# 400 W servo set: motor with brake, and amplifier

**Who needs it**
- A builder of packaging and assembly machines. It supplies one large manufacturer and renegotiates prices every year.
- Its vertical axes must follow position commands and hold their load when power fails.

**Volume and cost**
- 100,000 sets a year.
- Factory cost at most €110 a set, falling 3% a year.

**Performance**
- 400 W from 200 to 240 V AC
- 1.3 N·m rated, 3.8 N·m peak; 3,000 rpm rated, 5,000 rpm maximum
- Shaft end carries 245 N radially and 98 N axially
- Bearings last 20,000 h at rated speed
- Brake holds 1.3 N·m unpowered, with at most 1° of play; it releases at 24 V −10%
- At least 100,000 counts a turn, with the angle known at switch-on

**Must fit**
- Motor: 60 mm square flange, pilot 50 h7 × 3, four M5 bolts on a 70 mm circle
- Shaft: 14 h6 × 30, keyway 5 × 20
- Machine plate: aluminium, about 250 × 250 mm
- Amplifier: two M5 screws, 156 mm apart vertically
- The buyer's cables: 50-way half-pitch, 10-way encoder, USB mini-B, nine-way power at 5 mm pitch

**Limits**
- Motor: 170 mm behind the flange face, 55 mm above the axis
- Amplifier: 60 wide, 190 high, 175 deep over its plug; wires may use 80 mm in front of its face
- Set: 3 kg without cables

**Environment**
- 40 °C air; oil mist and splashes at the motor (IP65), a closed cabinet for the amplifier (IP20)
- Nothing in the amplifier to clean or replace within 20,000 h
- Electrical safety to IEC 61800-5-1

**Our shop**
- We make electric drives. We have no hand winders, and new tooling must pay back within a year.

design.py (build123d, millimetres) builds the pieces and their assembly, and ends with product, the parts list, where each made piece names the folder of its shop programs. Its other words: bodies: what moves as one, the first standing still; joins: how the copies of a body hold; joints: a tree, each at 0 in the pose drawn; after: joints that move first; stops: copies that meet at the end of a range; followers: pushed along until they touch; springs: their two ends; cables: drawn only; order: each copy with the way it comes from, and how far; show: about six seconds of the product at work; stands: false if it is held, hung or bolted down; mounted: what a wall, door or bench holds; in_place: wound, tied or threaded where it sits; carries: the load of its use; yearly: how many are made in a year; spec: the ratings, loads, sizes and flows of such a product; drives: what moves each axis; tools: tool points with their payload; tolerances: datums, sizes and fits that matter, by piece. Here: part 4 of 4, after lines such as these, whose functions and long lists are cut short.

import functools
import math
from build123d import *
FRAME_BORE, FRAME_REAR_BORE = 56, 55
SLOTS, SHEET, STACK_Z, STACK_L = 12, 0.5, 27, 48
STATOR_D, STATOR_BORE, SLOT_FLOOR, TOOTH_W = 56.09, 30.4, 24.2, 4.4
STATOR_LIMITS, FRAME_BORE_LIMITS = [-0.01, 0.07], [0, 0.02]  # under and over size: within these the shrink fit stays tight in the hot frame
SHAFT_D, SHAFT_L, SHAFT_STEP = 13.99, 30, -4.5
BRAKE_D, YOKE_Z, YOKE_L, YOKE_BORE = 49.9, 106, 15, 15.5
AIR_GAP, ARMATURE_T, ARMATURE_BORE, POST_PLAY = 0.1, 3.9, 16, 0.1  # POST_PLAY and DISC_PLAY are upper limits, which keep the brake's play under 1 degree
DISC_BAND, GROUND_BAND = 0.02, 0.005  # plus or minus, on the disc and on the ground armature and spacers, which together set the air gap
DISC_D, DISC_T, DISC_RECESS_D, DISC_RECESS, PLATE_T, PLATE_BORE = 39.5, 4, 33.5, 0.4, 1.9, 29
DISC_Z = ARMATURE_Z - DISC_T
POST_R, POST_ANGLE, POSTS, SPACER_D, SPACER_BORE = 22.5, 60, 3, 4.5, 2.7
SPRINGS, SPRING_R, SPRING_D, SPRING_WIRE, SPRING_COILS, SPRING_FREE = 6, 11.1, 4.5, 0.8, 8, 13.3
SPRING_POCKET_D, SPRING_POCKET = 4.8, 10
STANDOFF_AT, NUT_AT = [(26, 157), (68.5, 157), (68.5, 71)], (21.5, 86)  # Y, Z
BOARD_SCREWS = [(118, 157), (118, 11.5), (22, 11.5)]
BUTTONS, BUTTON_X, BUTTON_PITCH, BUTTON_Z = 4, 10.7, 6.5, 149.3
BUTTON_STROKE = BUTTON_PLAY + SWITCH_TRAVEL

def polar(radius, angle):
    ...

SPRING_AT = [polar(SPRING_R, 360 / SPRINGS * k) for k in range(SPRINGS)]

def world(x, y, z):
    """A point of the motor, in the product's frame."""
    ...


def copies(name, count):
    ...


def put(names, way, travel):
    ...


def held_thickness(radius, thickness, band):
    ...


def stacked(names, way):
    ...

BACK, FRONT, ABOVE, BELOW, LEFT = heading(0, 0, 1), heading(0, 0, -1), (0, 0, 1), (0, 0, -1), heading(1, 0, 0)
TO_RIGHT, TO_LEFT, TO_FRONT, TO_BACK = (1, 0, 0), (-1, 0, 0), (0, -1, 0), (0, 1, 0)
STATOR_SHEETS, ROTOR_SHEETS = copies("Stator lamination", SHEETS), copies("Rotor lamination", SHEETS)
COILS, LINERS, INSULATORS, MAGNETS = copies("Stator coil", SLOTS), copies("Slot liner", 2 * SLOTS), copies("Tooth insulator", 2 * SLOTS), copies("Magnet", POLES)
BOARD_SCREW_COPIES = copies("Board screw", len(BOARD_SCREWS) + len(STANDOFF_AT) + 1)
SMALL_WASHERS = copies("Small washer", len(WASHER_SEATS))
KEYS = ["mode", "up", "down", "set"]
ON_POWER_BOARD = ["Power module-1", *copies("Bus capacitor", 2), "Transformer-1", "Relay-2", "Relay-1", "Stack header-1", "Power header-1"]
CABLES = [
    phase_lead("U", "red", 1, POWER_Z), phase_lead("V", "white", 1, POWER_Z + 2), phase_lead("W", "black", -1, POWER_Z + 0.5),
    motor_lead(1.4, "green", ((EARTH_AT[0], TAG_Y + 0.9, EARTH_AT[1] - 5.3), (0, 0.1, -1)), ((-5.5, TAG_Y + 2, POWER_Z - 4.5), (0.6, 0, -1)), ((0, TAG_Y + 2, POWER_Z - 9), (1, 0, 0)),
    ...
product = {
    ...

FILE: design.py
    "stops": [
        {"joint": "brake", "at": 0, "between": ["Armature-1", "Friction disc-1"]}, {"joint": "brake", "at": AIR_GAP, "between": ["Armature-1", "Brake yoke-1"]},
        {"joint": "disc float", "at": 0, "between": ["Friction disc-1", "Brake plate-1"]}, {"joint": "disc float", "at": AIR_GAP, "between": ["Friction disc-1", "Armature-1"]},
        *[{"joint": key, "at": 0, "between": [f"Button-{k + 1}", "Window-1"]} for k, key in enumerate(KEYS)],
        *[{"joint": key, "at": BUTTON_STROKE, "between": [f"Button-{k + 1}", f"Switch plunger-{k + 1}"]} for k, key in enumerate(KEYS)],
    ],
    "followers": [{"joint": f"{key} switch", "between": [f"Switch plunger-{k + 1}", f"Button-{k + 1}"], "toward": -1} for k, key in enumerate(KEYS)],
    "springs": [{"copy": f"Brake spring-{k + 1}", "from": ["frame", world(*at, YOKE_Z + SPRING_POCKET)], "to": ["armature", world(*at, YOKE_Z - AIR_GAP)]} for k, at in enumerate(SPRING_AT)],
    "drives": [{"joint": "shaft", "by": ["Stator coil-1", "Magnet-1"], "rated": 1.3, "peak": 3.8, "speed": 5000 * 6, "brake": True}],
    "tools": [{"on": "Shaft-1", "at": world(0, 0, -SHAFT_L), "payload_kg": 25}],
    "carries": [{"on": ["Shaft-1"], "newtons": 245}],
    "tolerances": {"Friction disc": held_thickness((DISC_D + DISC_RECESS_D) / 4, DISC_T, DISC_BAND), "Armature": held_thickness(POST_R, ARMATURE_T, GROUND_BAND),
                   "Brake spacer": held_thickness((SPACER_D + SPACER_BORE) / 4, YOKE_Z - DISC_Z, GROUND_BAND),
                   "Stator frame": {"features": [{"at": [0, 0, STACK_Z + STACK_L / 2], "d": FRAME_BORE, "size": FRAME_BORE_LIMITS}]},
                   "Stator lamination": {"features": [{"at": [*polar(STATOR_D / 2, 90 / SLOTS), SHEET / 2], "size": STATOR_LIMITS}]}},
    "cables": CABLES,
    "order": [
        {"group": "stator", "steps": [
            *stacked(STATOR_SHEETS, BACK), put(LINERS[:SLOTS], BACK, STACK_L + 10), put(LINERS[SLOTS:], BACK, STACK_L + 15), put(INSULATORS[:SLOTS], FRONT, 10), put(INSULATORS[SLOTS:], BACK, 10),
            {"put": COILS, "in_place": "wound"},  # with the stack laid out straight; it is then rolled shut
            put("Connection ring-1", BACK, 5)]},
        {"group": "rotor stack", "steps": stacked(["Balance plate-1", *ROTOR_SHEETS], BACK)},
        {"group": "brake", "steps": [
            {"put": ["Brake yoke-1"]}, put("Brake coil-1", FRONT, 15), put("Brake receptacle-1", ABOVE, 8), put(copies("Brake spring", SPRINGS), FRONT, 15), put(copies("Brake spacer", POSTS), FRONT, 10),
            put("Armature-1", FRONT, 12), put("Friction disc-1", FRONT, 8), put("Brake plate-1", FRONT, 5), put(copies("Brake screw", POSTS), FRONT, 20)]},  # closed with the disc on a centring mandrel and the spacers held in vees
        {"group": "rear end", "steps": [{"put": ["Rear housing-1"]}, put("Rear O-ring-1", FRONT, 8)]},
        {"group": "front end", "steps": [{"put": ["Front flange-1"]}, put("Bearing shim-1", BACK, 16), put("Wave washer-1", BACK, 16), put("Front O-ring-1", BACK, 8)]},
        {"group": "code wheel", "steps": [{"put": ["Encoder hub-1"]}, put("Hub dowel-1", ABOVE, 6), put("Code disc-1", BACK, 6)]},
        {"group": "reader", "steps": [{"put": ["Encoder board-1"]}, put("Detector-1", FRONT, 4), put("Encoder lead plug-1", BACK, 4)]},
        {"group": "encoder outlet", "steps": [{"put": ["Encoder cover-1"]}, put("Tower O-ring-1", ABOVE, 3), put("Encoder socket-1", ABOVE, 6), put(copies("Tower screw", 2), ABOVE, 15)]},
        {"group": "power inlet", "steps": [{"put": ["Socket base-1"]}, put(copies("Insert", 4), ABOVE, 5), put("Power socket-1", ABOVE, 10), put("Power lead plug-1", BELOW, 10)]},
        {"group": "wound frame", "steps": [
            {"put": ["Stator frame-1"]}, put("@stator", FRONT, 80),  # a fixture holds it by its notches, with the leads under their hole
            put("Lead bush-1", ABOVE, 6), put("Toothed washer-1", ABOVE, 3), put("Earth tag-1", ABOVE, 3), put("Tag screw-1", ABOVE, 6), put("Base gasket-1", ABOVE, 5), put("@power inlet", ABOVE, 6),
            put(copies("Base screw", 4), ABOVE, 14)]},  # the leads' loops are then laid against the wall and tied, through the frame's open end
        # the motor is built up on its shaft, which the nest holds, so that the force of each bearing's press fit goes straight into an anvil
        {"put": ["Shaft-1"]}, put("@rotor stack", BACK, 120), put(MAGNETS, BACK, 120), put("Balance plate-2", BACK, 70), {"put": ["Glass tape-1"], "in_place": "wound"}, put("Brake hub-1", BACK, 50),
        put("@brake", BACK, 48),  # slid onto its hub in plain sight, before anything is pressed
        put(["Rear inner ring-1", "Rear outer ring-1"], BACK, 20),  # pressed on with the drive end on the anvil
        put("Circlip-1", BACK, 12), put("@rear end", BACK, 48), put(copies("Yoke screw", POSTS), BACK, 24),
        put("Socket O-ring-1", ABOVE, 4), put("Brake socket-1", ABOVE, 14), put(copies("Socket screw", 2), ABOVE, 8),
        put("@wound frame", FRONT, 135), put(copies("Housing screw", 4), BACK, 45),  # lowered over the rotor on a guide, against the magnets' pull
        put(["Front inner ring-1", "Front outer ring-1"], FRONT, 50),  # too large for the stator's bore; pressed on with the tail, which stands out of the housing, on the anvil
        put("@front end", FRONT, 50), put(copies("Flange screw", 4), FRONT, 20), put("Oil seal-1", FRONT, 36),
        put("Encoder holder-1", BACK, 10), put("@code wheel", BACK, 14), put("Hub screw-1", BACK, 12), put("@reader", BACK, 8),
        put(copies("Encoder screw", POSTS), BACK, 18), put("Cover O-ring-1", BACK, 18), put("@encoder outlet", BACK, 26),
        put(copies("Sealing washer", POSTS), BACK, 18), put(copies("Cover screw", POSTS), BACK, 24), put("Encoder cap-1", ABOVE, 8), put("Power cap-1", ABOVE, 8), put("Rating label-1", LEFT, 3),
        {"group": "power stage", "steps": [
            {"put": ["Power board-1"]}, put(ON_POWER_BOARD[:-3], TO_LEFT, 6), put(ON_POWER_BOARD[-3:], TO_RIGHT, 6), put("Standoff-4", TO_RIGHT, 8), put("Nut-1", TO_LEFT, 8)]},
        {"group": "keypad", "steps": [{"put": ["Window-1"]}, put(copies("Button", BUTTONS), TO_BACK, 12)]},  # face down
        {"group": "display", "steps": [
            {"put": ["Display board-1"]}, put("Display header-1", TO_BACK, 5), put("Digits-1", TO_FRONT, 5),
            *[put([f"Switch-{k + 1}", f"Switch plunger-{k + 1}"], TO_FRONT, 3) for k in range(BUTTONS)], put("@keypad", TO_FRONT, 10)]},
        {"group": "control stage", "steps": [
            {"put": ["Control board-1"]}, put("Stack socket-1", TO_LEFT, 5), put(["USB shell-1", "USB insert-1"], TO_LEFT, 5), put(["IO shell-1", "IO insert-1", *copies("Jack post", 2)], TO_LEFT, 5),
            put(["Feedback shell-1", "Feedback insert-1"], TO_LEFT, 5), put("@display", TO_LEFT, 5)]},
        {"group": "amplifier", "steps": [
            {"put": ["Heat sink-1"]}, put("Regenerative resistor-1", TO_RIGHT, 50), put(copies("Resistor clamp", 2), TO_RIGHT, 30), put(SMALL_WASHERS[2:], TO_RIGHT, 30),
            put(copies("Clamp screw", 2), TO_RIGHT, 32), put("Insulating sheet-1", TO_RIGHT, 30), put("@power stage", TO_RIGHT, 50), put(SMALL_WASHERS[:2], TO_RIGHT, 30),
            put(copies("Module screw", 2), TO_RIGHT, 32), put("Board lock washer-1", TO_RIGHT, 24), put(BOARD_SCREW_COPIES[:len(BOARD_SCREWS)], TO_RIGHT, 28), put(copies("Standoff", len(STANDOFF_AT)), TO_RIGHT, 26),
            put("@control stage", TO_RIGHT, 50), put(BOARD_SCREW_COPIES[len(BOARD_SCREWS):], TO_RIGHT, 15), put("Case-1", TO_FRONT, 140),
            put("Earth washer-1", TO_FRONT, 10), put("Earth lock washer-1", TO_FRONT, 10), put("Earth screw-1", TO_FRONT, 18), put("Power plug-1", TO_FRONT, 16), put(copies("Ferrule", 2), TO_FRONT, 12), put("Opening lever-1", TO_FRONT, 8)]},
        put("@amplifier", TO_RIGHT, 20),
    ],
    "show": [
        {"move": {"mode": BUTTON_STROKE}, "seconds": 0.3}, {"move": {"mode": 0, "brake": AIR_GAP}, "seconds": 0.3}, {"move": {"shaft": 90}, "seconds": 0.8}, {"move": {"shaft": -90}, "seconds": 1},
        {"move": {"shaft": 1080}, "seconds": 3.2, "steady": True}, {"move": {"brake": 0}, "seconds": 0.4},
    ],
    "stands": False,
    "mounted": ["Front flange-1", "Heat sink-1"],  # the motor is bolted to its machine, the amplifier hangs in the cabinet
    "spec": {"grams": 2600, "volts": 230, "watts": 400, "mates": [["Front flange-1", "PCD 70"]],
             "ip": 20,  # the amplifier's; the motor is sealed to IP65
             "loads": [{"joint": "shaft", "newton_metres": 3.8}, {"on": "Shaft-1", "newtons": 245, "way": [0, 0, -1], "at": world(0, 0, -SHAFT_L)},
                       {"on": "Shaft-1", "newtons": 98, "way": FRONT, "at": world(0, 0, -SHAFT_L)}]},
}
